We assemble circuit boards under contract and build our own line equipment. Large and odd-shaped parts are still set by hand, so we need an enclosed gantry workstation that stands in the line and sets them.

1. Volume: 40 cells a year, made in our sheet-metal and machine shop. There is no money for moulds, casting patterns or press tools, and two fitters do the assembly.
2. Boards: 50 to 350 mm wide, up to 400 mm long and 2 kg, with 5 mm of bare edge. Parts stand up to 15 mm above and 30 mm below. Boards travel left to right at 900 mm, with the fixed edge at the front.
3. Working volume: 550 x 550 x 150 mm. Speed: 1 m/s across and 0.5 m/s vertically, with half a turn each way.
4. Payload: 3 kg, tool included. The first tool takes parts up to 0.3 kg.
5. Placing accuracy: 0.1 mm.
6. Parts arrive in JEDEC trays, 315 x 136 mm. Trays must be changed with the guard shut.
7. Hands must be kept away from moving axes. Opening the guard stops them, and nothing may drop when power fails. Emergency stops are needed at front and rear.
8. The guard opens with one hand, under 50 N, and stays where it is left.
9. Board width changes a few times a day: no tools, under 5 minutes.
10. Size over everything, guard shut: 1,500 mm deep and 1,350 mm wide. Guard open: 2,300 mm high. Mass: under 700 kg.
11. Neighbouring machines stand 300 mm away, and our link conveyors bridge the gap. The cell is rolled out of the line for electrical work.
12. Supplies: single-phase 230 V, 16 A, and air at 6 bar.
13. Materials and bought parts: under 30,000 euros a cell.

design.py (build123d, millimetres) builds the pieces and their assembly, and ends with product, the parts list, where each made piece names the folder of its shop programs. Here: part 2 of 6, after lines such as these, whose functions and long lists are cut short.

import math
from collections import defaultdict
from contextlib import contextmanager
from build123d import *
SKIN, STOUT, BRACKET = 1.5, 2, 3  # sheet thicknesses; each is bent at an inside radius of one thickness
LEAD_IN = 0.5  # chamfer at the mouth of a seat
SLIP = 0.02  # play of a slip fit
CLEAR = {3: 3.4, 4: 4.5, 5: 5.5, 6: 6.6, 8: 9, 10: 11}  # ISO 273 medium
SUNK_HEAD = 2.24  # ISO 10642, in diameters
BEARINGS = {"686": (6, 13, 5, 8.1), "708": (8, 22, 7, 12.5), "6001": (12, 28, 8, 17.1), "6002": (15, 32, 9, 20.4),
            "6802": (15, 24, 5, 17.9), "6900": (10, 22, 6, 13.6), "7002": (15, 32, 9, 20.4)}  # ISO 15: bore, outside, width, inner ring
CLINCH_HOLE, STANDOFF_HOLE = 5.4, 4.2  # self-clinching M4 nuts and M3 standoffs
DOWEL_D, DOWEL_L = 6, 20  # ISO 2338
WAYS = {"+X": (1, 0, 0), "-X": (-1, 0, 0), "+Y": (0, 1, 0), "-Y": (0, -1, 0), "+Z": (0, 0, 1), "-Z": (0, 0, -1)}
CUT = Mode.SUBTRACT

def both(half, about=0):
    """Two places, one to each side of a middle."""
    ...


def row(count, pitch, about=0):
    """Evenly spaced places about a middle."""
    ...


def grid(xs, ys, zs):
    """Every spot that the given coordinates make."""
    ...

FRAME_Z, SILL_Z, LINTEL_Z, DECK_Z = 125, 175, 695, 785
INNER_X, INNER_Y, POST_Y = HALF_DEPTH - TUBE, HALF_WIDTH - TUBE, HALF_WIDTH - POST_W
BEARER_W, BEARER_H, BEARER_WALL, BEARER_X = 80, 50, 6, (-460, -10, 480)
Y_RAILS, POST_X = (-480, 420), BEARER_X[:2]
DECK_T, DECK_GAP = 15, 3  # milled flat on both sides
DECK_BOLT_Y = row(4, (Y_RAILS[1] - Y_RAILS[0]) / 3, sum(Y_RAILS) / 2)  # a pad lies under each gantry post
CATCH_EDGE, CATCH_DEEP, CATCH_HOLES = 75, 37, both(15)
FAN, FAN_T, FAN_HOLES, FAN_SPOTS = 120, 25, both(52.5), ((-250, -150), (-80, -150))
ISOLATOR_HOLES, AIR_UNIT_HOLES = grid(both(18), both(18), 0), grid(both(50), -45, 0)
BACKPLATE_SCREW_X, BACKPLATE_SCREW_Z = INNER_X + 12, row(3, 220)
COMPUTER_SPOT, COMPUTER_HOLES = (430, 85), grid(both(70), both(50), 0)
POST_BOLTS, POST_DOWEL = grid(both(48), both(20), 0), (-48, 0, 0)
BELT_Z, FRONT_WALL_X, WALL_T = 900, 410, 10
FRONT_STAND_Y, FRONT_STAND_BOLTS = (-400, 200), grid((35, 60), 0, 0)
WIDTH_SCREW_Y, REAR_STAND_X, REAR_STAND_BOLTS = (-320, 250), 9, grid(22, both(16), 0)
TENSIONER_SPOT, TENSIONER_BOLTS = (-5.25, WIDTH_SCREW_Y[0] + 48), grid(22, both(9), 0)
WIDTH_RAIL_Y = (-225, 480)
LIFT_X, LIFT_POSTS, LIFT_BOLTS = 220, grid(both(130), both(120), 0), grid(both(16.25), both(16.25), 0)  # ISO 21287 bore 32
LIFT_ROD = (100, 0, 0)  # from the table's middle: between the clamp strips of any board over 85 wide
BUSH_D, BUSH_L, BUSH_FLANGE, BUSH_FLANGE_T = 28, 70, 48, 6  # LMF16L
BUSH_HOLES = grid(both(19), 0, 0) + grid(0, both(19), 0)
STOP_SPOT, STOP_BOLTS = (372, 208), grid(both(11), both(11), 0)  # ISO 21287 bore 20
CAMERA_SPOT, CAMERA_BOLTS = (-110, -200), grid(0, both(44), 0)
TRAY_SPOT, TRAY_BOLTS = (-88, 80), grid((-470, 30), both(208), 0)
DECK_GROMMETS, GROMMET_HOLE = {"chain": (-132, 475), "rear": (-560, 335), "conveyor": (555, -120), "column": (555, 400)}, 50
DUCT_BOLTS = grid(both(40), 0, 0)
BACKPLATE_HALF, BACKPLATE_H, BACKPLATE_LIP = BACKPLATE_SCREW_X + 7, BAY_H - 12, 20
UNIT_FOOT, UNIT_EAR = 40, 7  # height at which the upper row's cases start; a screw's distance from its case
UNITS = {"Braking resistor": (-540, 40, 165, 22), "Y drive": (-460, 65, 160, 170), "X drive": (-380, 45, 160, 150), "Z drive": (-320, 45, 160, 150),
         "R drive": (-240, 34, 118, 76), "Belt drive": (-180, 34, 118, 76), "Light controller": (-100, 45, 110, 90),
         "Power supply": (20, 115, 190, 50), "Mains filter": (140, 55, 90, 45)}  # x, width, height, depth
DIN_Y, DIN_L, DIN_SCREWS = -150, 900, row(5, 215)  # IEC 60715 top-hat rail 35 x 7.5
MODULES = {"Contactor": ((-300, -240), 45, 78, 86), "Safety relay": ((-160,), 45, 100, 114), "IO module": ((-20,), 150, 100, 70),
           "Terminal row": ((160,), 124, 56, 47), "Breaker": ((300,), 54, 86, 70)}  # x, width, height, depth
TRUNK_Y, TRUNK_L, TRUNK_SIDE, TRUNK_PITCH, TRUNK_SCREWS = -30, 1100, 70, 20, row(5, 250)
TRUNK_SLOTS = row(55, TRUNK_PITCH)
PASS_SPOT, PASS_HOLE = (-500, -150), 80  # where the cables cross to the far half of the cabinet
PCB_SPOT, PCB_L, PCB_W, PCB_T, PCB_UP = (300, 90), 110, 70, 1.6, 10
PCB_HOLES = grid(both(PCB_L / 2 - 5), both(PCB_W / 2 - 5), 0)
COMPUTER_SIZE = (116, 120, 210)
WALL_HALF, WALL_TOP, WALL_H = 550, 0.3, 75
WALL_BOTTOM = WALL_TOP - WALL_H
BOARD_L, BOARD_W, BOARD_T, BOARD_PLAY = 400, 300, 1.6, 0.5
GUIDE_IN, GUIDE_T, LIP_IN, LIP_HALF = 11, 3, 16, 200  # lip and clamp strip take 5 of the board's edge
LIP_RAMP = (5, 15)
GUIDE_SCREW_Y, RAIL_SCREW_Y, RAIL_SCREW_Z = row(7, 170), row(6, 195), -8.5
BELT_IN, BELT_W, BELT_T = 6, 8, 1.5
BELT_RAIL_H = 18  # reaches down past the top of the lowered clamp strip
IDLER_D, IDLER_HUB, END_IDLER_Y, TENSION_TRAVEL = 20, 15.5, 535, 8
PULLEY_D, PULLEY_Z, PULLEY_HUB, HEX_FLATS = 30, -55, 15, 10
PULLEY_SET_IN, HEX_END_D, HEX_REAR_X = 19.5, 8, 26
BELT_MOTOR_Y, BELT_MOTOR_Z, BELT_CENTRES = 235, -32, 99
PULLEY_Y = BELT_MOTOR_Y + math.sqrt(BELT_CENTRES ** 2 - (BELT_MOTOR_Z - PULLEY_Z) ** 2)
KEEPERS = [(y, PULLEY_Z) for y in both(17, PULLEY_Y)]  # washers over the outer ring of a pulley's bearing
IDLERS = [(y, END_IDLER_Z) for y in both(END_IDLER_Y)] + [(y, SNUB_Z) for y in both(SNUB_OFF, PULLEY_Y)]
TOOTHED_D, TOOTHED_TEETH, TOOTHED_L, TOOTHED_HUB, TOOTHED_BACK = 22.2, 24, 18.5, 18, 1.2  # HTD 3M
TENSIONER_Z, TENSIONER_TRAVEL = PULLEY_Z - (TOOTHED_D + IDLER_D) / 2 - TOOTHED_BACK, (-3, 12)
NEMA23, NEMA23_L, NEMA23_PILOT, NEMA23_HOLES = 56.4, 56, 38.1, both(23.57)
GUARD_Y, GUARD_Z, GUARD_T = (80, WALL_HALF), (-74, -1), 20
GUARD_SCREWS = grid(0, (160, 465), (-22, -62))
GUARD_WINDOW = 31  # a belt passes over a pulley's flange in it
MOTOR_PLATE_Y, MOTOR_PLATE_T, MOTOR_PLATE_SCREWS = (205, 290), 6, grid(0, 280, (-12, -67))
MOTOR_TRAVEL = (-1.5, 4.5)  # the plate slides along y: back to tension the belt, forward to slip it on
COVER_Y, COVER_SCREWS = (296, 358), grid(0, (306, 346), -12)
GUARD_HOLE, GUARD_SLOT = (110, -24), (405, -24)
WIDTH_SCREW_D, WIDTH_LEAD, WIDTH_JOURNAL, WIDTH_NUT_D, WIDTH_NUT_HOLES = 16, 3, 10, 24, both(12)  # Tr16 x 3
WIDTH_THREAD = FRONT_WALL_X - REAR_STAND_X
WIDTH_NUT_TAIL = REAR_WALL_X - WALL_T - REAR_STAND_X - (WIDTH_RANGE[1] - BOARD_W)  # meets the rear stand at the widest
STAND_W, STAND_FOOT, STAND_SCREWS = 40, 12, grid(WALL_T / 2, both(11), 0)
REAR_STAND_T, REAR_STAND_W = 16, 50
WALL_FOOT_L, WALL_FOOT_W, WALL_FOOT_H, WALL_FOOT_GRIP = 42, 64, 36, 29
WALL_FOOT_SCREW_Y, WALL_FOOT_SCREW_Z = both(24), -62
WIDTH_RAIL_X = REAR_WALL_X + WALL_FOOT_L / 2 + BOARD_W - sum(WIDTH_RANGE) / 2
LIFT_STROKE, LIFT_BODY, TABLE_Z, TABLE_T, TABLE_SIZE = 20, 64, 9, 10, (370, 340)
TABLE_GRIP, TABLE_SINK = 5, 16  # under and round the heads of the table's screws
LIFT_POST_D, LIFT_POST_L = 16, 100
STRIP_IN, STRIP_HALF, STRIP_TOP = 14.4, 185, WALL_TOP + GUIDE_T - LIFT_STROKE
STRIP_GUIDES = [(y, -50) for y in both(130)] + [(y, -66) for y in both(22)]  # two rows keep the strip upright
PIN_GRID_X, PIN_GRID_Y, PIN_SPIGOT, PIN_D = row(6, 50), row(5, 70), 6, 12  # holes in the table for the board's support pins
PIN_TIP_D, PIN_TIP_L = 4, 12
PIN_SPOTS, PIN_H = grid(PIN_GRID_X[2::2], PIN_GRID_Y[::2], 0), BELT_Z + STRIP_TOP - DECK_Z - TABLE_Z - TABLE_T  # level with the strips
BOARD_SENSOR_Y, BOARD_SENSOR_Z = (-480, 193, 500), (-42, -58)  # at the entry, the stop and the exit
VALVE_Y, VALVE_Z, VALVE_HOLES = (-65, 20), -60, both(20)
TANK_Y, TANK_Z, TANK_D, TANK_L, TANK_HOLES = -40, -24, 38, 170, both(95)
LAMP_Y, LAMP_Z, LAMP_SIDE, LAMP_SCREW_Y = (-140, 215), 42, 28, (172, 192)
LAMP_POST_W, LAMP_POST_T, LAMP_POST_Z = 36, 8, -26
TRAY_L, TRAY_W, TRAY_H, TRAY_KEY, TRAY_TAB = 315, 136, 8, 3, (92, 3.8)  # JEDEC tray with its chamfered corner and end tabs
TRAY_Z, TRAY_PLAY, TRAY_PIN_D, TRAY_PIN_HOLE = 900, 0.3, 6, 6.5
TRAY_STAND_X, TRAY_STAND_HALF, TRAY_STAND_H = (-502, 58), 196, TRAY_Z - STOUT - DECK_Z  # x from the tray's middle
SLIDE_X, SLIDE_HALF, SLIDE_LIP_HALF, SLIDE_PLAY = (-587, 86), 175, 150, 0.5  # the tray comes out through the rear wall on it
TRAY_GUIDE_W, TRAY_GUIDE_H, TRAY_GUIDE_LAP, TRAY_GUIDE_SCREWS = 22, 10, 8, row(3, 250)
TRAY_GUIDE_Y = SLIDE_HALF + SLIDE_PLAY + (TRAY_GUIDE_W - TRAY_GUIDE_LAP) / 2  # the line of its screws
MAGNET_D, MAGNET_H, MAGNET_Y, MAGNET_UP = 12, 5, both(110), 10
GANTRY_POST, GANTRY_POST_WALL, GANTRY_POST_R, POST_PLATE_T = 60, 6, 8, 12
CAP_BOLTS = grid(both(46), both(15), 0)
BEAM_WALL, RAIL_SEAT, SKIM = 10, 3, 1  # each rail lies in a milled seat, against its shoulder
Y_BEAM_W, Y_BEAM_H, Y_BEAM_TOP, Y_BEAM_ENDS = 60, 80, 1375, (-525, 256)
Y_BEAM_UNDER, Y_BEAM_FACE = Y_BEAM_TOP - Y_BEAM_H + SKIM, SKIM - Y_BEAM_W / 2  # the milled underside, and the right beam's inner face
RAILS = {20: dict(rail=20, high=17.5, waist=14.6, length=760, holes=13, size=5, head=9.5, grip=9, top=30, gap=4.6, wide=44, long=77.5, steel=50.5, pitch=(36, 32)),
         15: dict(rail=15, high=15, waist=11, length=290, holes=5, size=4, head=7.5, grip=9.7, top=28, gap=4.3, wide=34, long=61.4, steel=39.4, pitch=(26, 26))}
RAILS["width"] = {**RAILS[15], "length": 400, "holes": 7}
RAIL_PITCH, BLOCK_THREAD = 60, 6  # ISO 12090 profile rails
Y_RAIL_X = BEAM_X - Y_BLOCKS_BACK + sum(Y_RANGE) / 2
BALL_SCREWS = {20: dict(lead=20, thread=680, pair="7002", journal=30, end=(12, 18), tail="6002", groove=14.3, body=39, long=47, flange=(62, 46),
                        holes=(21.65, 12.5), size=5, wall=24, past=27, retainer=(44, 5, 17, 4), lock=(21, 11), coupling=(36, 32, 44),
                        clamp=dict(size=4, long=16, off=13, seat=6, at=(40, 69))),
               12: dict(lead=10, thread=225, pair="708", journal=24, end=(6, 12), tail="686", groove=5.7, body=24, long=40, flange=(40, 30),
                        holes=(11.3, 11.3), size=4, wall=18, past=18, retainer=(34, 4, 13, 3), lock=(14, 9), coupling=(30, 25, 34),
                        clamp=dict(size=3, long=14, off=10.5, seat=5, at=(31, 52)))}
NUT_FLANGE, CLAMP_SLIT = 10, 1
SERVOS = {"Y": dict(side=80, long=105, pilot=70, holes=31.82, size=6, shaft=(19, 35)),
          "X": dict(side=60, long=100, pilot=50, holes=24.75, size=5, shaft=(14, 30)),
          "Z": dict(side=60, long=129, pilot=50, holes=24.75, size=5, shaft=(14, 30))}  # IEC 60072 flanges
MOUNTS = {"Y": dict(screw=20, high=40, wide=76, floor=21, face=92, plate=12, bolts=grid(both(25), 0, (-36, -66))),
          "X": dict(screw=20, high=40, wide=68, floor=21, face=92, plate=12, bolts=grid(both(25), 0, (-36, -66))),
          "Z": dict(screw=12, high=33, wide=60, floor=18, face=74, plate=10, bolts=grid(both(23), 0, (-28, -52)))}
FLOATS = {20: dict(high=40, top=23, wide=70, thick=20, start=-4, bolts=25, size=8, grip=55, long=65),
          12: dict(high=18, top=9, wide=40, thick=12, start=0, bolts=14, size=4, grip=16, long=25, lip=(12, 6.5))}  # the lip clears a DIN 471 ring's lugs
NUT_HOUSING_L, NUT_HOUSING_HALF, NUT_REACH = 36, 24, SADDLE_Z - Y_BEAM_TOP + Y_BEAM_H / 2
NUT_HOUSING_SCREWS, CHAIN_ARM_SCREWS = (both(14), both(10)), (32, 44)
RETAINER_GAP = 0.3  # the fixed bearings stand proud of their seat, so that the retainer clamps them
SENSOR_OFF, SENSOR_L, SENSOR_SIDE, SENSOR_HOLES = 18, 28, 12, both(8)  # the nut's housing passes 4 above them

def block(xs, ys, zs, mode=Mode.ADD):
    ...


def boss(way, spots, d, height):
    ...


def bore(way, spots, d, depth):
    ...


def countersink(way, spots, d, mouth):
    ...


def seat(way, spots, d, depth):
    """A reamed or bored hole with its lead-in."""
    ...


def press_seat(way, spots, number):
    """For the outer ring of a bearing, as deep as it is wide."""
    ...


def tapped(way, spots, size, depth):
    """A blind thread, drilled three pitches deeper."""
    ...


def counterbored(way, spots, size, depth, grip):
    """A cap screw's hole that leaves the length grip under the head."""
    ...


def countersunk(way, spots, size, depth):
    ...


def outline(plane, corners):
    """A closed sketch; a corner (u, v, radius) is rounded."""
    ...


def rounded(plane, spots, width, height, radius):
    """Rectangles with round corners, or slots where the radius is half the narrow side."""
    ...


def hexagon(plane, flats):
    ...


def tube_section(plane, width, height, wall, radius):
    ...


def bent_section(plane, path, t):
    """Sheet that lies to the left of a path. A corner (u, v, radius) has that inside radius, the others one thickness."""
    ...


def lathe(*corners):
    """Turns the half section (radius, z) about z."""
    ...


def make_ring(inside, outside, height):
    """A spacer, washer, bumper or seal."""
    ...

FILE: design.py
def make_catch():
    """Magnetic catch on z = 0; its poles reach over a door's flange to the skin, toward -y."""
    with BuildPart() as catch:
        block(both(21), both(7), (0, 4))
        block(both(9), both(7), (4, 20))
        block(both(9), (SKIN - CATCH_DEEP, -7), (8, 20))
        bore("+Z", grid(CATCH_HOLES, 0, 4), CLEAR[4], 4)
    return catch.part


def make_deck():
    """Its top is z = 0."""
    with BuildPart() as deck:
        extrude(rounded(Plane.XY, [(0, 0)], 2 * (INNER_X - DECK_GAP), 2 * (INNER_Y - DECK_GAP), 8), -DECK_T)
        countersunk("+Z", grid(BEARER_X, DECK_BOLT_Y, 0), 10, DECK_T)
        with Locations(*grid(POST_X, Y_RAILS, 0)):
            bore("+Z", POST_BOLTS, 10, DECK_T)
            seat("+Z", [POST_DOWEL], DOWEL_D, DECK_T)
        with Locations(*grid(FRONT_WALL_X, FRONT_STAND_Y, 0)):
            bore("+Z", FRONT_STAND_BOLTS, 8, DECK_T)
        with Locations(*grid(REAR_STAND_X, WIDTH_SCREW_Y, 0)):
            bore("+Z", REAR_STAND_BOLTS, 8, DECK_T)
        with Locations(TENSIONER_SPOT):
            bore("+Z", TENSIONER_BOLTS, 5, DECK_T)
        with Locations(*grid(WIDTH_RAIL_X, WIDTH_RAIL_Y, 0)):
            bore("+Z", grid(rail_holes("width"), 0, 0), 4, DECK_T)
        with Locations((LIFT_X, 0)):
            with Locations(LIFT_ROD):
                bore("+Z", [(0, 0, 0)], 18, DECK_T)
                bore("+Z", LIFT_BOLTS, CLEAR[6], DECK_T)
            seat("+Z", LIFT_POSTS, BUSH_D, DECK_T)
            with Locations(*LIFT_POSTS):
                bore("+Z", BUSH_HOLES, 4, DECK_T)
        with Locations(STOP_SPOT):
            bore("+Z", STOP_BOLTS, CLEAR[5], DECK_T)
        with Locations(CAMERA_SPOT):
            bore("+Z", [(0, 0, 0)], GROMMET_HOLE, DECK_T)
            bore("+Z", CAMERA_BOLTS, 5, DECK_T)
        with Locations(TRAY_SPOT):
            bore("+Z", TRAY_BOLTS, 5, DECK_T)
        with Locations(DECK_GROMMETS["chain"]):
            bore("+Z", DUCT_BOLTS, 5, DECK_T)
        bore("+Z", [(*spot, 0) for spot in DECK_GROMMETS.values()], GROMMET_HOLE, DECK_T)
    return deck.part


# ---- Electrics
def make_case(width, height, depth, ear=3):
    """An electric unit on z = 0, with a screw ear above and below, and terminals down its front."""
    with BuildPart() as case:
        extrude(rounded(Plane.XY, [(0, 0)], width, height, 2), depth - 3)
        block(both(min(width / 2, 10)), both(height / 2 + 13), (0, ear))
        bore("-Z", grid(0, both(height / 2 + UNIT_EAR), 0), CLEAR[4], ear)
        with Locations(*grid(0, row(3, height / 3.5), 0)):
            block(both(width / 4), both(height / 9), (depth - 3, depth))
    return case.part


def unit_holes(name):
    x, _, height, _ = UNITS[name]
    return grid(x, both(height / 2 + UNIT_EAR, UNIT_FOOT + height / 2), 0)


def backplate_nuts():
    return [spot for name in UNITS for spot in unit_holes(name)] + grid(DIN_SCREWS, DIN_Y, 0) + grid(TRUNK_SCREWS, TRUNK_Y, 0)


def make_backplate():
    top = BACKPLATE_H / 2
    with BuildPart() as plate:
        path = [(-top, BACKPLATE_LIP), (-top, -STOUT), (top, -STOUT), (top, BACKPLATE_LIP)]
        extrude(bent_section(Plane.YZ, path, STOUT), BACKPLATE_HALF, both=True)
        bore("+Z", grid(both(BACKPLATE_SCREW_X), BACKPLATE_SCREW_Z, 0), CLEAR[5], STOUT)
        bore("+Z", backplate_nuts(), CLINCH_HOLE, STOUT)
        bore("+Z", [(*PASS_SPOT, 0)], PASS_HOLE, STOUT)
        with Locations(PCB_SPOT):
            bore("+Z", PCB_HOLES, STANDOFF_HOLE, STOUT)
        extrude(rounded(Plane.XY, [(x, 195) for x in row(14, 24, 350)], 8, 80, 4), -STOUT, mode=CUT)  # lets the warm air through to the fans
    return plate.part


def make_din_rail():
    with BuildPart() as rail:
        half = [(12.5, 1), (12.5, 7.5), (17.5, 7.5), (17.5, 6.5), (13.5, 6.5), (13.5, 0)]
        extrude(outline(Plane.YZ, half + [(-y, z) for y, z in half[::-1]]), DIN_L / 2, both=True)
        bore("-Z", grid(DIN_SCREWS, 0, 0), CLEAR[4], 1)
    return rail.part


def make_module(name):
    """Clips over the rail, whose back lies on z = 0; its terminals are on the shoulders."""
    _, width, height, depth = MODULES[name]
    half = [(17.5, 7.5), (17.5, 6.5), (16.9, 6.5), (17.6, 3), (19, 3), (19, 7.5), (height / 2, 7.5), (height / 2, 0.7 * depth), (22.5, 0.7 * depth), (22.5, depth)]
    with BuildPart() as module:
        extrude(outline(Plane.YZ, half + [(-y, z) for y, z in half[::-1]]), width / 2, both=True)
        with Locations(*grid(row(int(width / 12), 12), both(height / 4 + 11.25), 0.7 * depth)):
            Cylinder(2, 6, mode=CUT)
    return module.part


def make_wire_duct():
    half = TRUNK_SIDE / 2
    with BuildPart() as duct:
        block(both(TRUNK_L / 2), both(half), (0, TRUNK_SIDE))
        block(both(TRUNK_L), both(half - 2), (2, TRUNK_SIDE), CUT)
        with Locations(*grid(TRUNK_SLOTS, 0, 0)):
            block(both(6), both(TRUNK_SIDE), (8, TRUNK_SIDE), CUT)
        bore("-Z", grid(TRUNK_SCREWS, 0, 0), CLEAR[4], 2)
    return duct.part


def make_output_board():
    with BuildPart() as board:
        extrude(rounded(Plane.XY, [(0, 0)], PCB_L, PCB_W, 3), PCB_T)
        bore("-Z", PCB_HOLES, 3.2, PCB_T)
    return board.part


def make_computer():
    with BuildPart() as computer:
        length, width, height = COMPUTER_SIZE
        extrude(rounded(Plane.XY, [(0, 0)], length + 40, width, 4), 3)
        extrude(rounded(Plane.XY, [(0, 0)], length, width, 4), height)
        with Locations(*grid(row(9, 12), -width / 2, height / 2 + 5)):
            Box(6, 24, height - 10, mode=CUT)
        bore("-Z", COMPUTER_HOLES, CLEAR[4], 3)
    return computer.part


def make_fan():
    with BuildPart() as fan:
        extrude(rounded(Plane.XY, [(0, 0)], FAN, FAN, 7), FAN_T)
        bore("-Z", [(0, 0, 0)], FAN - 6, FAN_T)
        boss("+Z", [(0, 0, 2)], 42, FAN_T - 2)
        with PolarLocations(0, 2):
            block(both(FAN / 2 - 1), both(2), (FAN_T - 3, FAN_T))
        with PolarLocations(36, 7):
            with Locations(Pos(0, 0, 11) * Rot(35, 0, 0)):
                Box(36, 22, 1.5)
        bore("-Z", grid(FAN_HOLES, FAN_HOLES, 0), CLEAR[4], FAN_T)
    return fan.part


def make_fan_guard():
    with BuildPart() as guard:
        extrude(rounded(Plane.XY, [(0, 0)], FAN + 4, FAN + 4, 7), 3)
        extrude(rounded(Plane.XY, [(0, y) for y in row(11, 9)], 90, 5, 2.5), 3, mode=CUT)
        bore("-Z", grid(FAN_HOLES, FAN_HOLES, 0), CLEAR[4], 3)
    return guard.part


def make_isolator():
    with BuildPart() as isolator:
        extrude(rounded(Plane.XY, [(0, 0)], 50, 60, 3), 55)
        bore("-Z", ISOLATOR_HOLES, 4, 12)
    return isolator.part


def make_isolator_knob():
    with BuildPart() as knob:
        extrude(rounded(Plane.XY, [(0, 0)], 64, 64, 5), 4)
        boss("+Z", [(0, 0, 4)], 38, 8)
        extrude(rounded(Plane.XY, [(0, 0)], 10, 44, 5), 28)
        boss("-Z", [(0, 0, 0)], 8, SKIN)
        bore("-Z", ISOLATOR_HOLES, CLEAR[4], 4)
    return knob.part


def make_gland():
    with BuildPart() as gland:
        extrude(hexagon(Plane.XY, 24), 6)
        lathe((5, -9), (10, -9), (10, 0), (11, 0), (11, 24, 4), (5, 24))
        bore("-Z", [(0, 0, 0)], 10, 6)
    return gland.part


def make_line_socket():
    """Its flange lies on z = 0."""
    with BuildPart() as socket:
        lathe((0, -24), (10, -24), (10, -14), (11, -14), (11, 0), (14, 0), (14, 3), (11, 3), (11, 14), (9, 14), (9, 4), (0, 4))
    return socket.part


def make_air_unit():
    """Its bracket lies on z = 0, with y down; it stands out toward -z."""
    with BuildPart() as unit:
        block(both(58), (-53, -15), (-3, 0))
        block(both(42), (-36, 4), (-46, -3))
        boss("+Y", [(-20, 4, -25)], 36, 70)
        boss("-Y", [(-20, -36, -25)], 28, 30)
        boss("-Y", [(22, -36, -25)], 22, 36)
        boss("-Z", [(-20, -16, -46)], 38, 16)
        boss("+X", [(-56, -16, -25)], 14, 112)
        bore("+Z", AIR_UNIT_HOLES, CLEAR[5], 3)
    return unit.part


# ---- Conveyor
def conveyor_wall(hand):
    """What both walls share. The inner face lies on x = 0 and looks toward hand."""
    inner = "+X" if hand > 0 else "-X"
    with BuildPart() as wall:
        block((0, -hand * WALL_T), both(WALL_HALF), (WALL_BOTTOM, WALL_TOP))
        tapped("+Z", grid(-hand * WALL_T / 2, GUIDE_SCREW_Y, WALL_TOP), 4, 10)
        bore(inner, grid(0, RAIL_SCREW_Y, RAIL_SCREW_Z), 4, WALL_T)
        bore(inner, [(0, y, z) for y, z in IDLERS[1:] + STRIP_GUIDES], 5, WALL_T)
        extrude(rounded(Plane.YZ, [IDLERS[0]], CLEAR[5] + TENSION_TRAVEL, CLEAR[5], CLEAR[5] / 2), -hand * WALL_T, mode=CUT)
        press_seat(inner, [(0, PULLEY_Y, PULLEY_Z)], "6802")
        bore(inner, [(0, PULLEY_Y, PULLEY_Z)], 22, WALL_T)
        bore(inner, [(0, y, z) for y, z in KEEPERS], 4, WALL_T)
    return wall.part


def make_front_wall():
    with BuildPart() as wall:
        add(conveyor_wall(-1))
        press_seat("-X", grid(0, WIDTH_SCREW_Y, PULLEY_Z), "6900")
        bore("-X", grid(0, WIDTH_SCREW_Y, PULLEY_Z), 18, WALL_T)
        bore("-X", grid(0, BOARD_SENSOR_Y, BOARD_SENSOR_Z), 3, WALL_T)
        bore("-X", GUARD_SCREWS, 5, WALL_T)
        bore("-X", [(0, y + dy, VALVE_Z) for y in VALVE_Y for dy in VALVE_HOLES] + [(0, TANK_Y + dy, TANK_Z) for dy in TANK_HOLES], 4, WALL_T)
        with Locations(*grid(0, FRONT_STAND_Y, WALL_BOTTOM)):
            tapped("-Z", STAND_SCREWS, 5, 10)
    return wall.part


def make_rear_wall():
    with BuildPart() as wall:
        add(conveyor_wall(1))
        with Locations(*grid(0, WIDTH_SCREW_Y, PULLEY_Z)):
            seat("+X", [(0, 0, 0)], WIDTH_NUT_D + 0.5, WALL_T)  # each nut finds its screw before it is tightened
            bore("+X", grid(0, WIDTH_NUT_HOLES, WIDTH_NUT_HOLES), 4, WALL_T)
        with Locations(*grid(0, WIDTH_RAIL_Y, WALL_FOOT_SCREW_Z)):
            bore("+X", grid(0, WALL_FOOT_SCREW_Y, 0), 5, WALL_T)
    return wall.part


def make_wall_foot():
    """On a guide block. The rear wall stands in its rebate, against the face x = 0."""
    base = DECK_Z + RAILS["width"]["top"]
    ledge = BELT_Z + WALL_BOTTOM - base
    with BuildPart() as foot:
        extrude(outline(Plane.XZ, [(-WALL_T, 0), (WALL_FOOT_L, 0), (WALL_FOOT_L, WALL_FOOT_H), (0, WALL_FOOT_H), (0, ledge), (-WALL_T, ledge)]),
                WALL_FOOT_W / 2, both=True)
        with Locations((WALL_FOOT_L / 2, 0, 0)):
            counterbored("+Z", block_holes("width", WALL_FOOT_H), 4, WALL_FOOT_H, WALL_FOOT_GRIP)
        bore("+X", grid(WALL_FOOT_L, WALL_FOOT_SCREW_Y, BELT_Z + WALL_FOOT_SCREW_Z - base), CLEAR[5], WALL_FOOT_L)
    return foot.part


def make_edge_guide():
    """Lies on the wall; its ends are eased to lead the board in."""
    with BuildPart() as guide:
        extrude(outline(Plane.XY, [(-WALL_T, -WALL_HALF), (GUIDE_IN - 3, -WALL_HALF), (GUIDE_IN, 20 - WALL_HALF), (GUIDE_IN, WALL_HALF - 20),
                                   (GUIDE_IN - 3, WALL_HALF), (-WALL_T, WALL_HALF)]), GUIDE_T, dir=(0, 0, 1))
        bore("-Z", grid(-WALL_T / 2, GUIDE_SCREW_Y, 0), CLEAR[4], GUIDE_T)
    return guide.part


def make_clamp_lip():
    """Its ends are ramped, so that nothing on a board catches them."""
    back, along = LIP_RAMP
    with BuildPart() as lip:
        extrude(outline(Plane.XY, [(-WALL_T, -LIP_HALF), (LIP_IN - back, -LIP_HALF), (LIP_IN, along - LIP_HALF), (LIP_IN, LIP_HALF - along),
                                   (LIP_IN - back, LIP_HALF), (-WALL_T, LIP_HALF)]), STOUT, dir=(0, 0, 1))
        bore("-Z", grid(-WALL_T / 2, GUIDE_SCREW_Y[2:5], 0), CLEAR[4], STOUT)
    return lip.part


def make_belt_rail():
    """Carries the belt's upper run, and guides the clamp strip."""
    side = BELT_IN + BELT_W
    with BuildPart() as rail:
        block((0, side), both(END_IDLER_Y - 15), (-BELT_T - BELT_RAIL_H, -BELT_T))
        countersunk("+X", grid(side, RAIL_SCREW_Y, RAIL_SCREW_Z), 4, side)
    return rail.part


def belt_loop(out):
    """The belt's path, out from its inner face."""
    end, snub, drive = IDLER_D / 2 + out, IDLER_D / 2 + BELT_T - out, PULLEY_D / 2 + out
    with BuildSketch(Plane.YZ) as loop:
        with BuildLine():
            turns = [(IDLERS[1], end, 90, -180), (IDLERS[3], snub, 90, 90), ((PULLEY_Y, PULLEY_Z), drive, 0, -180), (IDLERS[2], snub, 0, 90),
                     (IDLERS[0], end, 270, -180)]
            ends = [[Vector(centre) + Vector(r, 0).rotate(Axis.Z, start + sweep * part) for part in (0, 0.5, 1)] for centre, r, start, sweep in turns]
            for arc, following in zip(ends, ends[1:] + ends[:1]):
                ThreePointArc(*arc)
                Line(arc[2], following[0])
        make_face()
    return loop.sketch


def make_edge_belt():
    with BuildPart() as belt:
        extrude(belt_loop(BELT_T), BELT_W / 2, both=True)
        extrude(belt_loop(0), BELT_W / 2, both=True, mode=CUT)
    return belt.part


def make_idler():
    r = IDLER_D / 2
    with BuildPart() as idler:
        lathe((4.05, 4.5), (r + 1, 4.5), (r + 1, 5.8), (r, 5.8), (r, 14.2), (r + 1, 14.2), (r + 1, IDLER_HUB), (6.05, IDLER_HUB), (6.05, 12.4), (4.05, 12.4))
    return idler.part


def make_idler_hub():
    """Its screw is sunk, so that nothing stands in the way of parts under the board."""
    with BuildPart() as hub:
        lathe((2.6, 0), (6, 0), (6, 4.4), (4, 4.4), (4, 12.5), (6, 12.5), (6, IDLER_HUB), (2.6, IDLER_HUB))
        countersink("+Z", [(0, 0, IDLER_HUB)], 5.2, SUNK_HEAD * 5)
    return hub.part


def make_drive_pulley():
    """Its hub runs in the wall's bearing, below z = 0; the hexagon shaft slides through it."""
    r, hub, ring = PULLEY_D / 2, PULLEY_HUB / 2, BEARINGS["6802"][2]
    with BuildPart() as pulley:
        lathe((0, -8.5), (hub - LEAD_IN, -8.5), (hub, LEAD_IN - 8.5), (hub, -ring - 1.1), (7.15, -ring - 1.1), (7.15, -ring), (hub, -ring), (hub, 0),
              (8.75, 0), (8.75, BELT_IN - 1), (r, BELT_IN - 1), (r, BELT_IN + BELT_W + 1), (11, BELT_IN + BELT_W + 1), (11, 24), (0, 24))
        extrude(hexagon(Plane.XY, HEX_FLATS + 0.1), 24, both=True, mode=CUT)
        bore("+Y", [(0, 11, PULLEY_SET_IN)], 4, 7)
    return pulley.part


def make_hexagon_shaft():
    """Along z from its rear end; the toothed pulley sits on the round front end."""
    shoulder = FRONT_WALL_X + WALL_T + 0.5 - HEX_REAR_X
    with BuildPart() as shaft:
        extrude(hexagon(Plane.XY, HEX_FLATS), shoulder)
        boss("+Z", [(0, 0, shoulder)], HEX_END_D, TOOTHED_L)
        chamfer(shaft.edges().sort_by(Axis.Z)[-1], LEAD_IN)
    return shaft.part


def make_toothed_pulley(shaft):
    """Flanged, with its hub toward +z."""
    r = TOOTHED_D / 2
    with BuildPart() as pulley:
        lathe((shaft / 2, 0.4), (shaft / 2 + 0.4, 0), (13, 0), (13, 1.2), (r, 1.2), (r, 11.3), (13, 11.3), (13, 12.5), (TOOTHED_HUB / 2, 12.5),
              (TOOTHED_HUB / 2, TOOTHED_L), (shaft / 2, TOOTHED_L))
        with PolarLocations(r - 0.3, TOOTHED_TEETH):
            bore("-Z", [(0, 0, 1.2)], 1.8, 10.1)
        bore("+Y", [(0, TOOTHED_HUB / 2, 15.5)], 3, TOOTHED_HUB / 2)
    return pulley.part


def make_toothed_belt(centres, width):
    """Round two equal pulleys, the first at the origin and the second along +x."""
    with BuildPart() as belt:  # its back only, without the teeth
        for d, mode in ((TOOTHED_D + 2 * TOOTHED_BACK, Mode.ADD), (TOOTHED_D, CUT)):
            extrude(rounded(Plane.XY.offset(6.25), [(centres / 2, 0)], centres + d, d, d / 2), width / 2, both=True, mode=mode)
    return belt.part


def make_tensioner():
    """Holds an idler against the back of the link belt; the idler's side lies on x = 0."""
    z, (down, up) = BELT_Z + TENSIONER_Z - DECK_Z, TENSIONER_TRAVEL
    with BuildPart() as bracket:
        extrude(bent_section(Plane.XZ, [(0, 62), (0, 0), (32, 0)], BRACKET), 18, both=True)
        extrude(rounded(Plane.YZ, [(0, z + (up + down) / 2)], CLEAR[5], CLEAR[5] + up - down, CLEAR[5] / 2), BRACKET, mode=CUT)
        bore("-Z", TENSIONER_BOLTS, CLEAR[5], BRACKET)
    return bracket.part


def make_belt_motor():
    with BuildPart() as motor:
        extrude(rounded(Plane.XY, [(0, 0)], NEMA23, NEMA23, 4), -NEMA23_L)
        with Locations(*grid(both(NEMA23 / 2), both(NEMA23 / 2), -5)):
            block(both(9.6), both(9.6), (0, -NEMA23_L), CUT)
        boss("+Z", [(0, 0, 0)], NEMA23_PILOT, 1.6)
        bore("+Z", grid(NEMA23_HOLES, NEMA23_HOLES, 0), 5.1, 5)
        bore("+Z", [(0, 0, 1.6)], 8.1, NEMA23_L - 2)
        bore("+Z", [(0, 0, -8)], 34.4, 36.2)
    return motor.part


def make_belt_motor_rotor():
    with BuildPart() as rotor:
        lathe((0, -51), (4, -51), (4, -44.1), (17, -44.1), (17, -8.1), (4, -8.1), (4, 20.5), (3.5, 21), (0, 21))
    return rotor.part


def make_belt_guard():
    """Surrounds the motor's belt; the motor's plate and a cover close its window. Its back lies on x = 0."""
    with BuildPart() as guard:
        block((0, GUARD_T), GUARD_Y, GUARD_Z)
        with BuildSketch(Plane.YZ):
            SlotCenterPoint(((BELT_MOTOR_Y + PULLEY_Y) / 2, (BELT_MOTOR_Z + PULLEY_Z) / 2), (PULLEY_Y, PULLEY_Z), GUARD_WINDOW)
        extrude(amount=GUARD_T, mode=CUT)
        with Locations((GUARD_T, 0, 0)):
            counterbored("+X", GUARD_SCREWS, 5, GUARD_T, 12)
            tapped("+X", MOTOR_PLATE_SCREWS + grid(0, LAMP_SCREW_Y, LAMP_POST_Z), 5, 13)
            tapped("+X", COVER_SCREWS, 4, 10)
        bore("+X", [(GUARD_T, *GUARD_HOLE)], 32, GUARD_T)
        extrude(rounded(Plane.YZ, [GUARD_SLOT], 60, 12, 6), GUARD_T, mode=CUT)
    return guard.part


def guard_plate(ys, t):
    """As high as the guard, on whose front it lies with x = 0."""
    extrude(rounded(Plane.YZ, [(sum(ys) / 2, sum(GUARD_Z) / 2)], ys[1] - ys[0], GUARD_Z[1] - GUARD_Z[0], 3), t)


def make_motor_plate():
    back, forward = MOTOR_TRAVEL
    with BuildPart() as plate:
        guard_plate(MOTOR_PLATE_Y, MOTOR_PLATE_T)
        with Locations((0, BELT_MOTOR_Y, BELT_MOTOR_Z)):
            bore("-X", [(0, 0, 0)], NEMA23_PILOT + 0.3, MOTOR_PLATE_T)
            bore("-X", grid(0, NEMA23_HOLES, NEMA23_HOLES), 4, MOTOR_PLATE_T)
        slots = [(y - (back + forward) / 2, z) for _, y, z in MOTOR_PLATE_SCREWS]
        extrude(rounded(Plane.YZ, slots, CLEAR[5] + forward - back, CLEAR[5], CLEAR[5] / 2), MOTOR_PLATE_T, mode=CUT)
    return plate.part


def make_belt_cover():
    with BuildPart() as cover:
        guard_plate(COVER_Y, SKIN)
        bore("-X", COVER_SCREWS, CLEAR[4], SKIN)
    return cover.part


def make_front_stand():
    top = BELT_Z + WALL_BOTTOM - DECK_Z
    with BuildPart() as stand:
        extrude(outline(Plane.XZ, [(-4, 0), (72, 0), (72, STAND_FOOT), (16, STAND_FOOT), (16, top), (-4, top)]), STAND_W / 2, both=True)
        counterbored("-Z", STAND_SCREWS, 5, top, 17)
        bore("-Z", FRONT_STAND_BOLTS, CLEAR[8], STAND_FOOT)
    return stand.part


def make_rear_stand():
    axis = BELT_Z + PULLEY_Z - DECK_Z
    with BuildPart() as stand:
        extrude(outline(Plane.XZ, [(-REAR_STAND_T, 0), (36, 0), (36, STAND_FOOT), (0, STAND_FOOT), (0, axis + 18), (-REAR_STAND_T, axis + 18)]),
                REAR_STAND_W / 2, both=True)
        press_seat("+X", [(0, 0, axis)], "6900")
        bore("+X", [(0, 0, axis)], 18, REAR_STAND_T)
        bore("-Z", REAR_STAND_BOLTS, CLEAR[8], STAND_FOOT)
    return stand.part


def make_width_screw(nose):
    """Along z from its rear shoulder; nose is the length of the front journal."""
    r, j = WIDTH_SCREW_D / 2, WIDTH_JOURNAL / 2
    with BuildPart() as screw:
        lathe((0, -38), (j - LEAD_IN, -38), (j, LEAD_IN - 38), (j, 0), (r - 1.5, 0), (r, 1.5), (r, WIDTH_THREAD - 1.5), (r - 1.5, WIDTH_THREAD),
              (j, WIDTH_THREAD), (j, WIDTH_THREAD + nose - LEAD_IN), (j - LEAD_IN, WIDTH_THREAD + nose), (0, WIDTH_THREAD + nose))
    return screw.part


def make_width_nut():
    """Its flange lies on z = 0, on the outside of the rear wall."""
    r = WIDTH_NUT_D / 2
    with BuildPart() as nut:
        lathe((WIDTH_SCREW_D / 2, -WIDTH_NUT_TAIL), (r, -WIDTH_NUT_TAIL), (r, -6), (21, -6), (21, 0), (r, 0), (r, WALL_T), (WIDTH_SCREW_D / 2, WALL_T))
        bore("+Z", grid(WIDTH_NUT_HOLES, WIDTH_NUT_HOLES, 0), CLEAR[4], 6)
    return nut.part


def make_stop_collar():
    with BuildPart() as collar:
        add(make_ring(WIDTH_SCREW_D + 0.05, 28, 12))
        bore("+Y", [(0, 14, 6)], 5, 8)
    return collar.part


def make_handwheel():
    with BuildPart() as wheel:
        lathe((WIDTH_JOURNAL / 2, 0), (11, 0), (11, 16), (30, 22), (32, 18, 2), (40, 18, 4), (40, 32, 4), (32, 32, 2), (30, 27), (11, 22), (WIDTH_JOURNAL / 2, 22))
        boss("+Z", [(0, 36, 30)], 8, 6)
        boss("+Z", [(0, 36, 36)], 14, 40)
        bore("+Y", [(0, 11, 7)], 5, 8)
    return wheel.part


def make_clamp_strip():
    """The lift table pushes it up under the board's edge."""
    bottom, top = DECK_Z + TABLE_Z + TABLE_T - BELT_Z, STRIP_TOP
    with BuildPart() as strip:
        extrude(rounded(Plane.YZ, [(0, (top + bottom) / 2)], 2 * STRIP_HALF, top - bottom, 3), SKIN)
        extrude(rounded(Plane.YZ, [(y, z - LIFT_STROKE / 2) for y, z in STRIP_GUIDES], 6.3, 6.3 + LIFT_STROKE, 3.15), SKIN, mode=CUT)
    return strip.part

def make_lift_table():
    """Posts and rod float in their holes until their screws are tightened from above."""
    with BuildPart() as table:
        extrude(rounded(Plane.XY, [(0, 0)], *TABLE_SIZE, 10), TABLE_T)
        with Locations((0, 0, TABLE_T)):
            bore("+Z", LIFT_POSTS + [LIFT_ROD], CLEAR[8], TABLE_T)
            bore("+Z", LIFT_POSTS + [LIFT_ROD], TABLE_SINK, TABLE_T - TABLE_GRIP)
            bore("+Z", grid(PIN_GRID_X, PIN_GRID_Y, 0), PIN_SPIGOT + 0.1, TABLE_T)
    return table.part


def make_support_pin():
    """Stands in the lift table, wherever the board's underside is free."""
    r, spigot, tip, neck, deep = PIN_D / 2, PIN_SPIGOT / 2, PIN_TIP_D / 2, PIN_H - PIN_TIP_L, TABLE_T - 1
    with BuildPart() as pin:
        lathe((0, -deep), (spigot - LEAD_IN, -deep), (spigot, LEAD_IN - deep), (spigot, 0), (r, 0), (r, neck - LEAD_IN), (r - LEAD_IN, neck), (tip, neck),
              (tip, PIN_H - LEAD_IN), (tip - LEAD_IN, PIN_H), (0, PIN_H))
    return pin.part


def make_lift_post():
    with BuildPart() as post:
        boss("-Z", [(0, 0, 0)], LIFT_POST_D, LIFT_POST_L)
        chamfer(post.edges().filter_by(GeomType.CIRCLE), LEAD_IN)
        tapped("+Z", [(0, 0, 0)], 8, 16)
    return post.part


def make_ball_bush():
    r, body, end = LIFT_POST_D / 2 + 0.02, (BUSH_D - SLIP) / 2, BUSH_FLANGE_T - BUSH_L
    with BuildPart() as bush:
        lathe((r, end), (body, end), (body, 0), (BUSH_FLANGE / 2, 0), (BUSH_FLANGE / 2, BUSH_FLANGE_T), (r, BUSH_FLANGE_T))
        bore("-Z", BUSH_HOLES, CLEAR[4], BUSH_FLANGE_T)
    return bush.part


def make_air_cylinder(side, length, piston, rod, stroke, holes, size):
    """Compact cylinder from z = 0 to length, with two push-in ports toward -y."""
    with BuildPart() as body:
        extrude(rounded(Plane.XY, [(0, 0)], side, side, side / 10), length)
        bore("-Z", [(0, 0, 12)], piston, stroke + 10)
        bore("+Z", [(0, 0, length)], rod + 0.1, length - 14)
        bore("-Z", holes, size, 2 * size + 2)
        bore("+Z", [(x, y, length) for x, y, _ in holes], size, 2 * size + 2)
        boss("-Y", grid(0, -side / 2, (18, length - 18)), 9, 7)
    return body.part


def make_piston_rod(piston, rod, top, size=0):
    with BuildPart() as plunger:
        boss("+Z", [(0, 0, 12)], piston - 0.1, 10)
        boss("+Z", [(0, 0, 22)], rod, top - 22)
        if size:
            tapped("+Z", [(0, 0, top)], size, 2 * size)
    return plunger.part


def make_board_sensor():
    """On z = 0, with its lens toward +y."""
    with BuildPart() as sensor:
        extrude(rounded(Plane.XY, [(0, 0)], 12, 30, 2), 10)
        block(both(6), (11, 15), (10, 25))
        bore("+Z", grid(0, both(8), 10), CLEAR[3], 10)
        boss("+Y", [(0, 15, 20)], 7, 1)
    return sensor.part


def make_valve():
    with BuildPart() as valve:
        extrude(rounded(Plane.XY, [(0, 0)], 52, 27, 2), 18)
        block((26, 44), both(11), (1, 21))
        bore("+Z", grid(VALVE_HOLES, 0, 18), CLEAR[4], 18)
        boss("+Z", grid(both(8), both(6), 18), 9, 6)
    return valve.part


def make_air_tank():
    with BuildPart() as tank:
        boss("+X", [(-TANK_L / 2, 0, TANK_D / 2 + 2)], TANK_D, TANK_L)
        fillet(tank.edges().filter_by(GeomType.CIRCLE), 5)
        block(both(TANK_HOLES[1] + 7), both(8), (0, 4))
        bore("+Z", grid(TANK_HOLES, 0, 4), CLEAR[4], 4)
    return tank.part


def make_lamp_bracket():
    """Its back lies on x = 0, on the belt guard's front."""
    middle, height = (sum(LAMP_SCREW_Y) / 2, (LAMP_Z + LAMP_POST_Z) / 2), LAMP_Z - LAMP_POST_Z + LAMP_SIDE
    with BuildPart() as bracket:
        extrude(rounded(Plane.YZ, [middle], LAMP_POST_W, height, 3), LAMP_POST_T)
        bore("-X", grid(0, LAMP_SCREW_Y, (LAMP_POST_Z, LAMP_Z)), CLEAR[5], LAMP_POST_T)
    return bracket.part


def make_bar_light():
    with BuildPart() as lamp:
        block((0, LAMP_SIDE), LAMP_Y, both(LAMP_SIDE / 2))
        chamfer(lamp.edges().filter_by(Axis.Y), 2)
        block((0, 1), (LAMP_Y[0] + 8, LAMP_SCREW_Y[0] - 24), both(10), CUT)
        block((LAMP_SIDE - 1.5, LAMP_SIDE), LAMP_Y, (-8, -4), CUT)
        bore("-X", grid(0, LAMP_SCREW_Y, 0), 5, 10)
    return lamp.part


def make_part_camera():
    """Looks up through its ring light; the body hangs under the deck."""
    with BuildPart() as camera:
        extrude(rounded(Plane.XY, [(0, 0)], 76, 104, 20), 4)
        lathe((0, -70), (16, -70), (16, 0), (36, 0), (36, 32), (30, 32), (18, 10), (12, 10), (12, 6), (0, 6))
        block(both(14.5), both(14.5), (-112, -70))
        bore("-Z", CAMERA_BOLTS, CLEAR[5], 4)
    return camera.part


def make_tray_stand():
    """The slide's table, about the tray's middle; the tongue at its front holds the magnets."""
    leg, toe, under = TRAY_STAND_HALF - STOUT, TRAY_BOLTS[-1][1] + 12, TRAY_STAND_H - STOUT
    (rear, front), tongue = TRAY_STAND_X, SLIDE_X[1] + MAGNET_H + STOUT
    with BuildPart() as stand:
        path = [(-toe, 0), (-leg, 0), (-leg, under), (leg, under), (leg, 0), (toe, 0)]
        extrude(bent_section(Plane.YZ.offset(rear), path, STOUT), front - rear, dir=(1, 0, 0))
        extrude(bent_section(Plane.XZ, [(front, under), (tongue, under), (tongue, TRAY_STAND_H + 2 * MAGNET_UP)], STOUT), MAGNET_Y[1] + 20, both=True)
        bore("-Z", TRAY_BOLTS, CLEAR[5], STOUT)
        bore("+Z", tray_guide_screws(TRAY_STAND_H), CLINCH_HOLE, STOUT)
        bore("+X", grid(tongue, MAGNET_Y, TRAY_STAND_H + MAGNET_UP), CLEAR[4], STOUT)
    return stand.part


def tray_guide_screws(z):
    return grid([sum(TRAY_STAND_X) / 2 + x for x in TRAY_GUIDE_SCREWS], both(TRAY_GUIDE_Y), z)


def make_tray_guide():
    """Along x about the line of its screws; the slide's edge runs in the rebate toward -y."""
    half = (TRAY_GUIDE_W - TRAY_GUIDE_LAP) / 2
    with BuildPart() as guide:
        extrude(outline(Plane.YZ, [(-half, 0), (half, 0), (half, TRAY_GUIDE_H), (half - TRAY_GUIDE_W, TRAY_GUIDE_H), (half - TRAY_GUIDE_W, STOUT + SLIDE_PLAY),
                                   (-half, STOUT + SLIDE_PLAY)]), (TRAY_STAND_X[1] - TRAY_STAND_X[0]) / 2, both=True)
        bore("-Z", grid(TRAY_GUIDE_SCREWS, 0, 0), CLEAR[4], TRAY_GUIDE_H)
    return guide.part


def tray_pins():
    """Two at each side of the tray, and one in its chamfer, on which a tray that is turned round would perch."""
    off = TRAY_PIN_D / 2 + TRAY_PLAY
    key = off * math.cos(math.radians(45)) - TRAY_KEY / 2
    return grid(both(TRAY_W / 2 + off), both(120), 0) + grid(both(55), both(TRAY_L / 2 + off), 0) + [(TRAY_W / 2 + key, TRAY_L / 2 + key, 0)]


def make_tray_slide():
    """Its top is z = 0. The lip at the rear is the grip; the one at the front meets the magnets."""
    rear, front = SLIDE_X
    half = [(rear + 12, SLIDE_HALF), (front - 32, SLIDE_HALF), (front - 12, SLIDE_HALF - 6)]
    with BuildPart() as slide:
        extrude(bent_section(Plane.XZ, [(rear, 24), (rear, -STOUT), (front, -STOUT), (front, 15)], STOUT), SLIDE_LIP_HALF, both=True)
        extrude(outline(Plane.XY, half + [(x, -y) for x, y in half[::-1]]), STOUT, dir=(0, 0, -1))
        bore("+Z", tray_pins(), TRAY_PIN_HOLE, STOUT)
    return slide.part


def make_tray_pin():
    """Its knurled head is pressed flush into the sheet, which flows into the groove above it; knurl and groove are left out."""
    r, head = TRAY_PIN_D / 2, TRAY_PIN_HOLE / 2 + 0.04
    with BuildPart() as pin:
        lathe((0, -STOUT), (head, -STOUT), (head, 0), (r, 0), (r, 5), (r - 1.2, 10), (0, 10))
    return pin.part


def make_pot_magnet():
    """Its stud points to -z."""
    with BuildPart() as magnet:
        boss("+Z", [(0, 0, 0)], MAGNET_D, MAGNET_H)
        boss("-Z", [(0, 0, 0)], 4, 9)
    return magnet.part


def make_parts_tray():
    x, y, (tab_w, tab_l) = TRAY_W / 2, TRAY_L / 2, TRAY_TAB
    with BuildPart() as tray:
        extrude(outline(Plane.XY, [(-x, -y), (x, -y), (x, y - TRAY_KEY), (x - TRAY_KEY, y), (-x, y)]), TRAY_H, dir=(0, 0, 1))
        block(both(tab_w / 2), both(y + tab_l), (2.5, 5))
        with Locations((0, 0, TRAY_H + 3)):
            with GridLocations(42, 44, 3, 7):
                Box(28, 28, 6)
    return tray.part


def make_workpiece():
    with BuildPart() as board:
        extrude(rounded(Plane.XY, [(0, 0)], BOARD_W, BOARD_L, 4), BOARD_T)
        with Locations((0, 0, BOARD_T + 0.75)):
            with GridLocations(90, 120, 3, 3):
                Box(24, 24, 1.5)
    return board.part


# ---- Guides and screw drives. A screw runs along z from its fixed shoulder, with the motor below and the mounting face toward -y.
def rail_section(width, play):
    w, n, h = RAILS[width]["rail"] / 2 + play, RAILS[width]["waist"] / 2 + play, RAILS[width]["high"]
    half = [(w, -play), (w, 0.45 * h), (n, 0.58 * h), (n, 0.68 * h), (w, 0.8 * h), (w, h + play)]
    return outline(Plane.YZ, half + [(-u, v) for u, v in half[::-1]])


def rail_holes(width):
    return row(RAILS[width]["holes"], RAIL_PITCH)


def block_holes(width, z=0):
    along, across = RAILS[width]["pitch"]
    return grid(both(along / 2), both(across / 2), z)


def make_rail(width):
    size = RAILS[width]
    with BuildPart() as rail:
        extrude(rail_section(width, 0), size["length"] / 2, both=True)
        bore("+Z", grid(rail_holes(width), 0, size["high"]), CLEAR[size["size"]], size["high"])
        bore("+Z", grid(rail_holes(width), 0, size["high"]), size["head"], size["high"] - size["grip"])
    return rail.part


def make_block(width):
    """The steel body with its end caps and wipers."""
    size = RAILS[width]
    with BuildPart() as carriage:
        block(both(size["steel"] / 2), both(size["wide"] / 2), (size["gap"], size["top"]))
        block(both(size["long"] / 2), both(size["wide"] / 2 - 0.7), (size["gap"], size["top"] - 1.3))
        extrude(rail_section(width, 0.15), size["long"], both=True, mode=CUT)
        bore("+Z", block_holes(width, size["top"]), size["size"], BLOCK_THREAD + 1)
    return carriage.part


def make_ball_screw(d):
    size = BALL_SCREWS[d]
    journal, (tail, _, width, _), thread = BEARINGS[size["pair"]][0] / 2, BEARINGS[size["tail"]], size["thread"]
    end, low, clip = size["end"][0] / 2, -size["journal"] - size["end"][1], 1.1 if d == 20 else 0.8
    with BuildPart() as screw:
        lathe((0, low), (end - LEAD_IN, low), (end, low + LEAD_IN), (end, -size["journal"]), (journal, -size["journal"]), (journal, 0), (d / 2, 0),
              (d / 2, thread - 2), (d / 2 - 2, thread), (tail / 2, thread), (tail / 2, thread + width), (size["groove"] / 2, thread + width),
              (size["groove"] / 2, thread + width + clip), (tail / 2, thread + width + clip), (tail / 2, thread + width + 3.5),
              (tail / 2 - LEAD_IN, thread + width + 4), (0, thread + width + 4))
    return screw.part


def nut_holes(d, z=0):
    return grid(*map(both, BALL_SCREWS[d]["holes"]), z)


def make_ball_nut(d):
    size = BALL_SCREWS[d]
    with BuildPart() as nut:
        boss("+Z", [(0, 0, 0)], size["flange"][0], NUT_FLANGE)
        block(both(size["flange"][0]), both(size["flange"][1] / 2), (0, NUT_FLANGE), Mode.INTERSECT)
        boss("+Z", [(0, 0, 0)], size["body"], size["long"])
        bore("-Z", [(0, 0, 0)], d, size["long"])
        bore("-Z", nut_holes(d), CLEAR[size["size"]], NUT_FLANGE)
    return nut.part


def ball_screw_threads(d):
    size = BALL_SCREWS[d]
    journal, _, width, _ = BEARINGS[size["pair"]]
    return male(d, 0, size["thread"], size["lead"]) + male(journal, -size["journal"], -2 * width, 1)


def make_locknut(number, flats, height):
    """Its nose, on z = 0, bears on the inner ring alone."""
    inside, _, _, ring = BEARINGS[number]
    with BuildPart() as nut:
        boss("+Z", [(0, 0, 0)], ring - 0.4, 1)
        extrude(hexagon(Plane.XY.offset(1), flats), height - 1)
        bore("-Z", [(0, 0, 0)], inside, height)
    return nut.part


def retainer_holes(d, z=0):
    return grid(both(BALL_SCREWS[d]["retainer"][2]), both(BALL_SCREWS[d]["retainer"][2]), z)


def make_retainer(d):
    side, t, _, size = BALL_SCREWS[d]["retainer"]
    with BuildPart() as retainer:
        extrude(rounded(Plane.XY, [(0, 0)], side + 2, side + 2, 5), t)
        bore("-Z", [(0, 0, 0)], BALL_SCREWS[d]["past"], t)
        bore("-Z", retainer_holes(d), CLEAR[size], t)
    return retainer.part


def servo_holes(axis, z):
    return grid(both(SERVOS[axis]["holes"]), both(SERVOS[axis]["holes"]), z)


def mount_dowels(axis, y=0):
    """On the mount's middle line, between its bolts."""
    return [(0, y, z) for _, _, z in MOUNTS[axis]["bolts"][:2]]


def make_drive_mount(axis):
    """One block for the fixed bearings and the motor, with a window for the coupling between them."""
    mount, servo = MOUNTS[axis], SERVOS[axis]
    size = BALL_SCREWS[mount["screw"]]
    _, outside, width, _ = BEARINGS[size["pair"]]
    with BuildPart() as housing:
        block(both(mount["wide"] / 2), (-mount["high"], servo["side"] / 2), (-mount["face"], -RETAINER_GAP))
        block(both(mount["wide"]), (-mount["floor"], servo["side"]), (mount["plate"] - mount["face"], -size["wall"]), CUT)
        seat("+Z", [(0, 0, -RETAINER_GAP)], outside, 2 * width - RETAINER_GAP)
        bore("+Z", [(0, 0, 0)], size["past"], size["wall"])
        tapped("+Z", retainer_holes(mount["screw"], -RETAINER_GAP), size["retainer"][3], 9)
        seat("-Z", [(0, 0, -mount["face"])], servo["pilot"], 4)
        bore("-Z", [(0, 0, -mount["face"])], size["coupling"][0] + 3, mount["plate"])
        tapped("-Z", servo_holes(axis, -mount["face"]), servo["size"], mount["plate"])
        bore("+Y", [(x, -mount["floor"], z) for x, _, z in mount["bolts"]], CLEAR[6], mount["high"] - mount["floor"])
        seat("-Y", mount_dowels(axis, -mount["high"]), DOWEL_D, mount["high"] - mount["floor"])
    return housing.part


def float_bolts(d, y):
    size = FLOATS[d]
    return grid(both(size["bolts"]), y, BALL_SCREWS[d]["thread"] + size["start"] + size["thick"] / 2)


def make_float_housing(d):
    """The bearing at the screw's far end slides in it; under the upright screw, a lip closes the seat."""
    size, outside = FLOATS[d], BEARINGS[BALL_SCREWS[d]["tail"]][1]
    lip, depth = size.get("lip", (0, size["thick"]))
    with BuildPart() as housing:
        block(both(size["wide"] / 2), (-size["high"], size["top"]), (0, size["thick"]))
        seat("-Z", [(0, 0, 0)], outside, depth)
        if lip:
            bore("-Z", [(0, 0, 0)], lip, size["thick"])
        counterbored("+Y", grid(both(size["bolts"]), size["top"], size["thick"] / 2), size["size"], size["high"] + size["top"], size["grip"])
    return housing.part


def make_nut_housing():
    """Round the nut's body; its far end, toward +x, is screwed to what the screw moves."""
    size = BALL_SCREWS[20]
    with BuildPart() as housing:
        block((-size["flange"][0] / 2, NUT_REACH), both(NUT_HOUSING_HALF), both(NUT_HOUSING_L / 2))
        seat("-Z", [(0, 0, -NUT_HOUSING_L / 2)], size["body"] + 0.5, NUT_HOUSING_L)
        tapped("-Z", nut_holes(20, -NUT_HOUSING_L / 2), size["size"], 12)
        tapped("+X", grid(NUT_REACH, *NUT_HOUSING_SCREWS), 6, 14)
        tapped("-Y", grid(CHAIN_ARM_SCREWS, -NUT_HOUSING_HALF, 0), 4, 10)
    return housing.part


def coupling_clamp(axis):
    return BALL_SCREWS[MOUNTS[axis]["screw"]]["clamp"]


def coupling_screws(axis, y):
    """Each hub's screw crosses its slit beside the bore."""
    clamp = coupling_clamp(axis)
    return [(clamp["off"], y, -z) for z in clamp["at"]]


def make_coupling(axis):
    size = BALL_SCREWS[MOUNTS[axis]["screw"]]
    (d, start, length), clamp = size["coupling"], size["clamp"]
    with BuildPart() as coupling:
        middle, r = -start - length / 2, d / 2
        lathe((size["end"][0] / 2, -start), (r, -start), (r, middle + 3), (r - 3, middle + 3), (r - 3, middle + 0.6), (r, middle + 0.6), (r, middle - 0.6),
              (r - 3, middle - 0.6), (r - 3, middle - 3), (r, middle - 3), (r, -start - length), (SERVOS[axis]["shaft"][0] / 2, -start - length),
              (SERVOS[axis]["shaft"][0] / 2, middle), (size["end"][0] / 2, middle))
        for hub in ((-start, middle + 3), (middle - 3, -start - length)):
            block((0, r), both(CLAMP_SLIT / 2), hub, CUT)
        counterbored("+Y", coupling_screws(axis, r), clamp["size"], r, clamp["seat"])
        bore("+Y", coupling_screws(axis, 0), clamp["size"], r)
    return coupling.part


def coupling_threads(axis):
    clamp = coupling_clamp(axis)
    return female(clamp["size"], "+Y", coupling_screws(axis, -CLAMP_SLIT / 2), clamp["long"] - clamp["seat"] + 1)


def servo_body(axis, start, end):
    """A length of the case, with room at the corners for the flange screws."""
    size = SERVOS[axis]
    half, nook = size["side"] / 2, size["holes"] - size["size"] - 0.5
    corner = [(half, nook), (nook, nook, size["size"]), (nook, half)]
    turned = [[(*tuple(Vector(c[0], c[1]).rotate(Axis.Z, 90 * k))[:2], *c[2:]) for c in corner] for k in range(4)]
    extrude(outline(Plane.XY.offset(start), [c for side in turned for c in side]), end - start, dir=(0, 0, 1))


def make_servo(axis, plug):
    """Flange on z = 0, with the windings (and on Z the brake) behind it; the power plug looks toward plug."""
    size = SERVOS[axis]
    half, back = size["side"] / 2, 24 - size["long"]
    with BuildPart() as servo:
        extrude(rounded(Plane.XY, [(0, 0)], size["side"], size["side"], 4), -7)
        servo_body(axis, back, -7)
        boss("+Z", [(0, 0, 0)], size["pilot"], 3)
        bore("+Z", servo_holes(axis, 0), CLEAR[size["size"]], 7)
        bore("+Z", [(0, 0, 3)], size["shaft"][0] + 0.1, 3 - back)
        bore("+Z", [(0, 0, -14)], half + 1, 46.2)
        boss(plug, [Vector(WAYS[plug]) * half + Vector(0, 0, back + 14)], 16, 12)
    return servo.part


def make_servo_encoder(axis, plug):
    size = SERVOS[axis]
    with BuildPart() as cover:
        servo_body(axis, -size["long"], 24 - size["long"])
        boss(plug, [Vector(WAYS[plug]) * size["side"] / 2 + Vector(0, 0, 12 - size["long"])], 14, 12)
    return cover.part


def make_servo_rotor(axis):
    size = SERVOS[axis]
    r, tip, core = size["shaft"][0] / 2, size["shaft"][1], size["side"] / 4
    with BuildPart() as rotor:
        lathe((0, 26 - size["long"]), (r, 26 - size["long"]), (r, -60.1), (core, -60.1), (core, -14.1), (r, -14.1), (r, tip - LEAD_IN), (r - LEAD_IN, tip), (0, tip))
    return rotor.part


def make_axis_sensor():
    """Flat inductive switch on z = 0, along x."""
    with BuildPart() as sensor:
        extrude(rounded(Plane.XY, [(0, 0)], SENSOR_L, SENSOR_SIDE, 1.5), SENSOR_SIDE)
        bore("-Z", grid(SENSOR_HOLES, 0, 0), CLEAR[3], SENSOR_SIDE)
    return sensor.part


# ---- Gantry
def make_post_foot():
    with BuildPart() as foot:
        block(both(65), both(35), (0, POST_PLATE_T))
        bore("-Z", POST_BOLTS, CLEAR[10], POST_PLATE_T)
        seat("-Z", [POST_DOWEL], DOWEL_D, POST_PLATE_T)
        bore("-Z", [(0, 0, 0)], 20, POST_PLATE_T)  # vents the tube
    return foot.part


def make_post_tube():
    with BuildPart() as tube:
        extrude(tube_section(Plane.XY, GANTRY_POST, GANTRY_POST, GANTRY_POST_WALL, GANTRY_POST_R), Y_BEAM_UNDER - DECK_Z - 2 * POST_PLATE_T)
    return tube.part


def make_post_cap():
    with BuildPart() as cap:
        block(both(60), both(Y_BEAM_W / 2), (-POST_PLATE_T, 0))
        bore("+Z", CAP_BOLTS, CLEAR[8], POST_PLATE_T)
    return cap.part


def make_left_y_beam():
    """Along x, its top on z = 0; the rail lies in its seat, against the shoulder."""
    with BuildPart() as beam:
        section = tube_section(Plane.YZ.offset(Y_BEAM_ENDS[0]).shift_origin((Y_BEAM_ENDS[0], 0, -Y_BEAM_H / 2)), Y_BEAM_W, Y_BEAM_H, BEAM_WALL, BEAM_WALL)
        extrude(section, Y_BEAM_ENDS[1] - Y_BEAM_ENDS[0])
        block(Y_BEAM_ENDS, (-RAILS[20]["rail"] / 2, Y_BEAM_W), (-RAIL_SEAT, 0), CUT)
        block(Y_BEAM_ENDS, both(Y_BEAM_W), (-Y_BEAM_H, SKIM - Y_BEAM_H), CUT)
        with Locations((Y_RAIL_X, 0, -RAIL_SEAT)):
            bore("+Z", grid(rail_holes(20), 0, 0), 5, BEAM_WALL)
        with Locations(*grid(POST_X, 0, SKIM - Y_BEAM_H)):
            bore("-Z", CAP_BOLTS, 8, BEAM_WALL)
    return beam.part
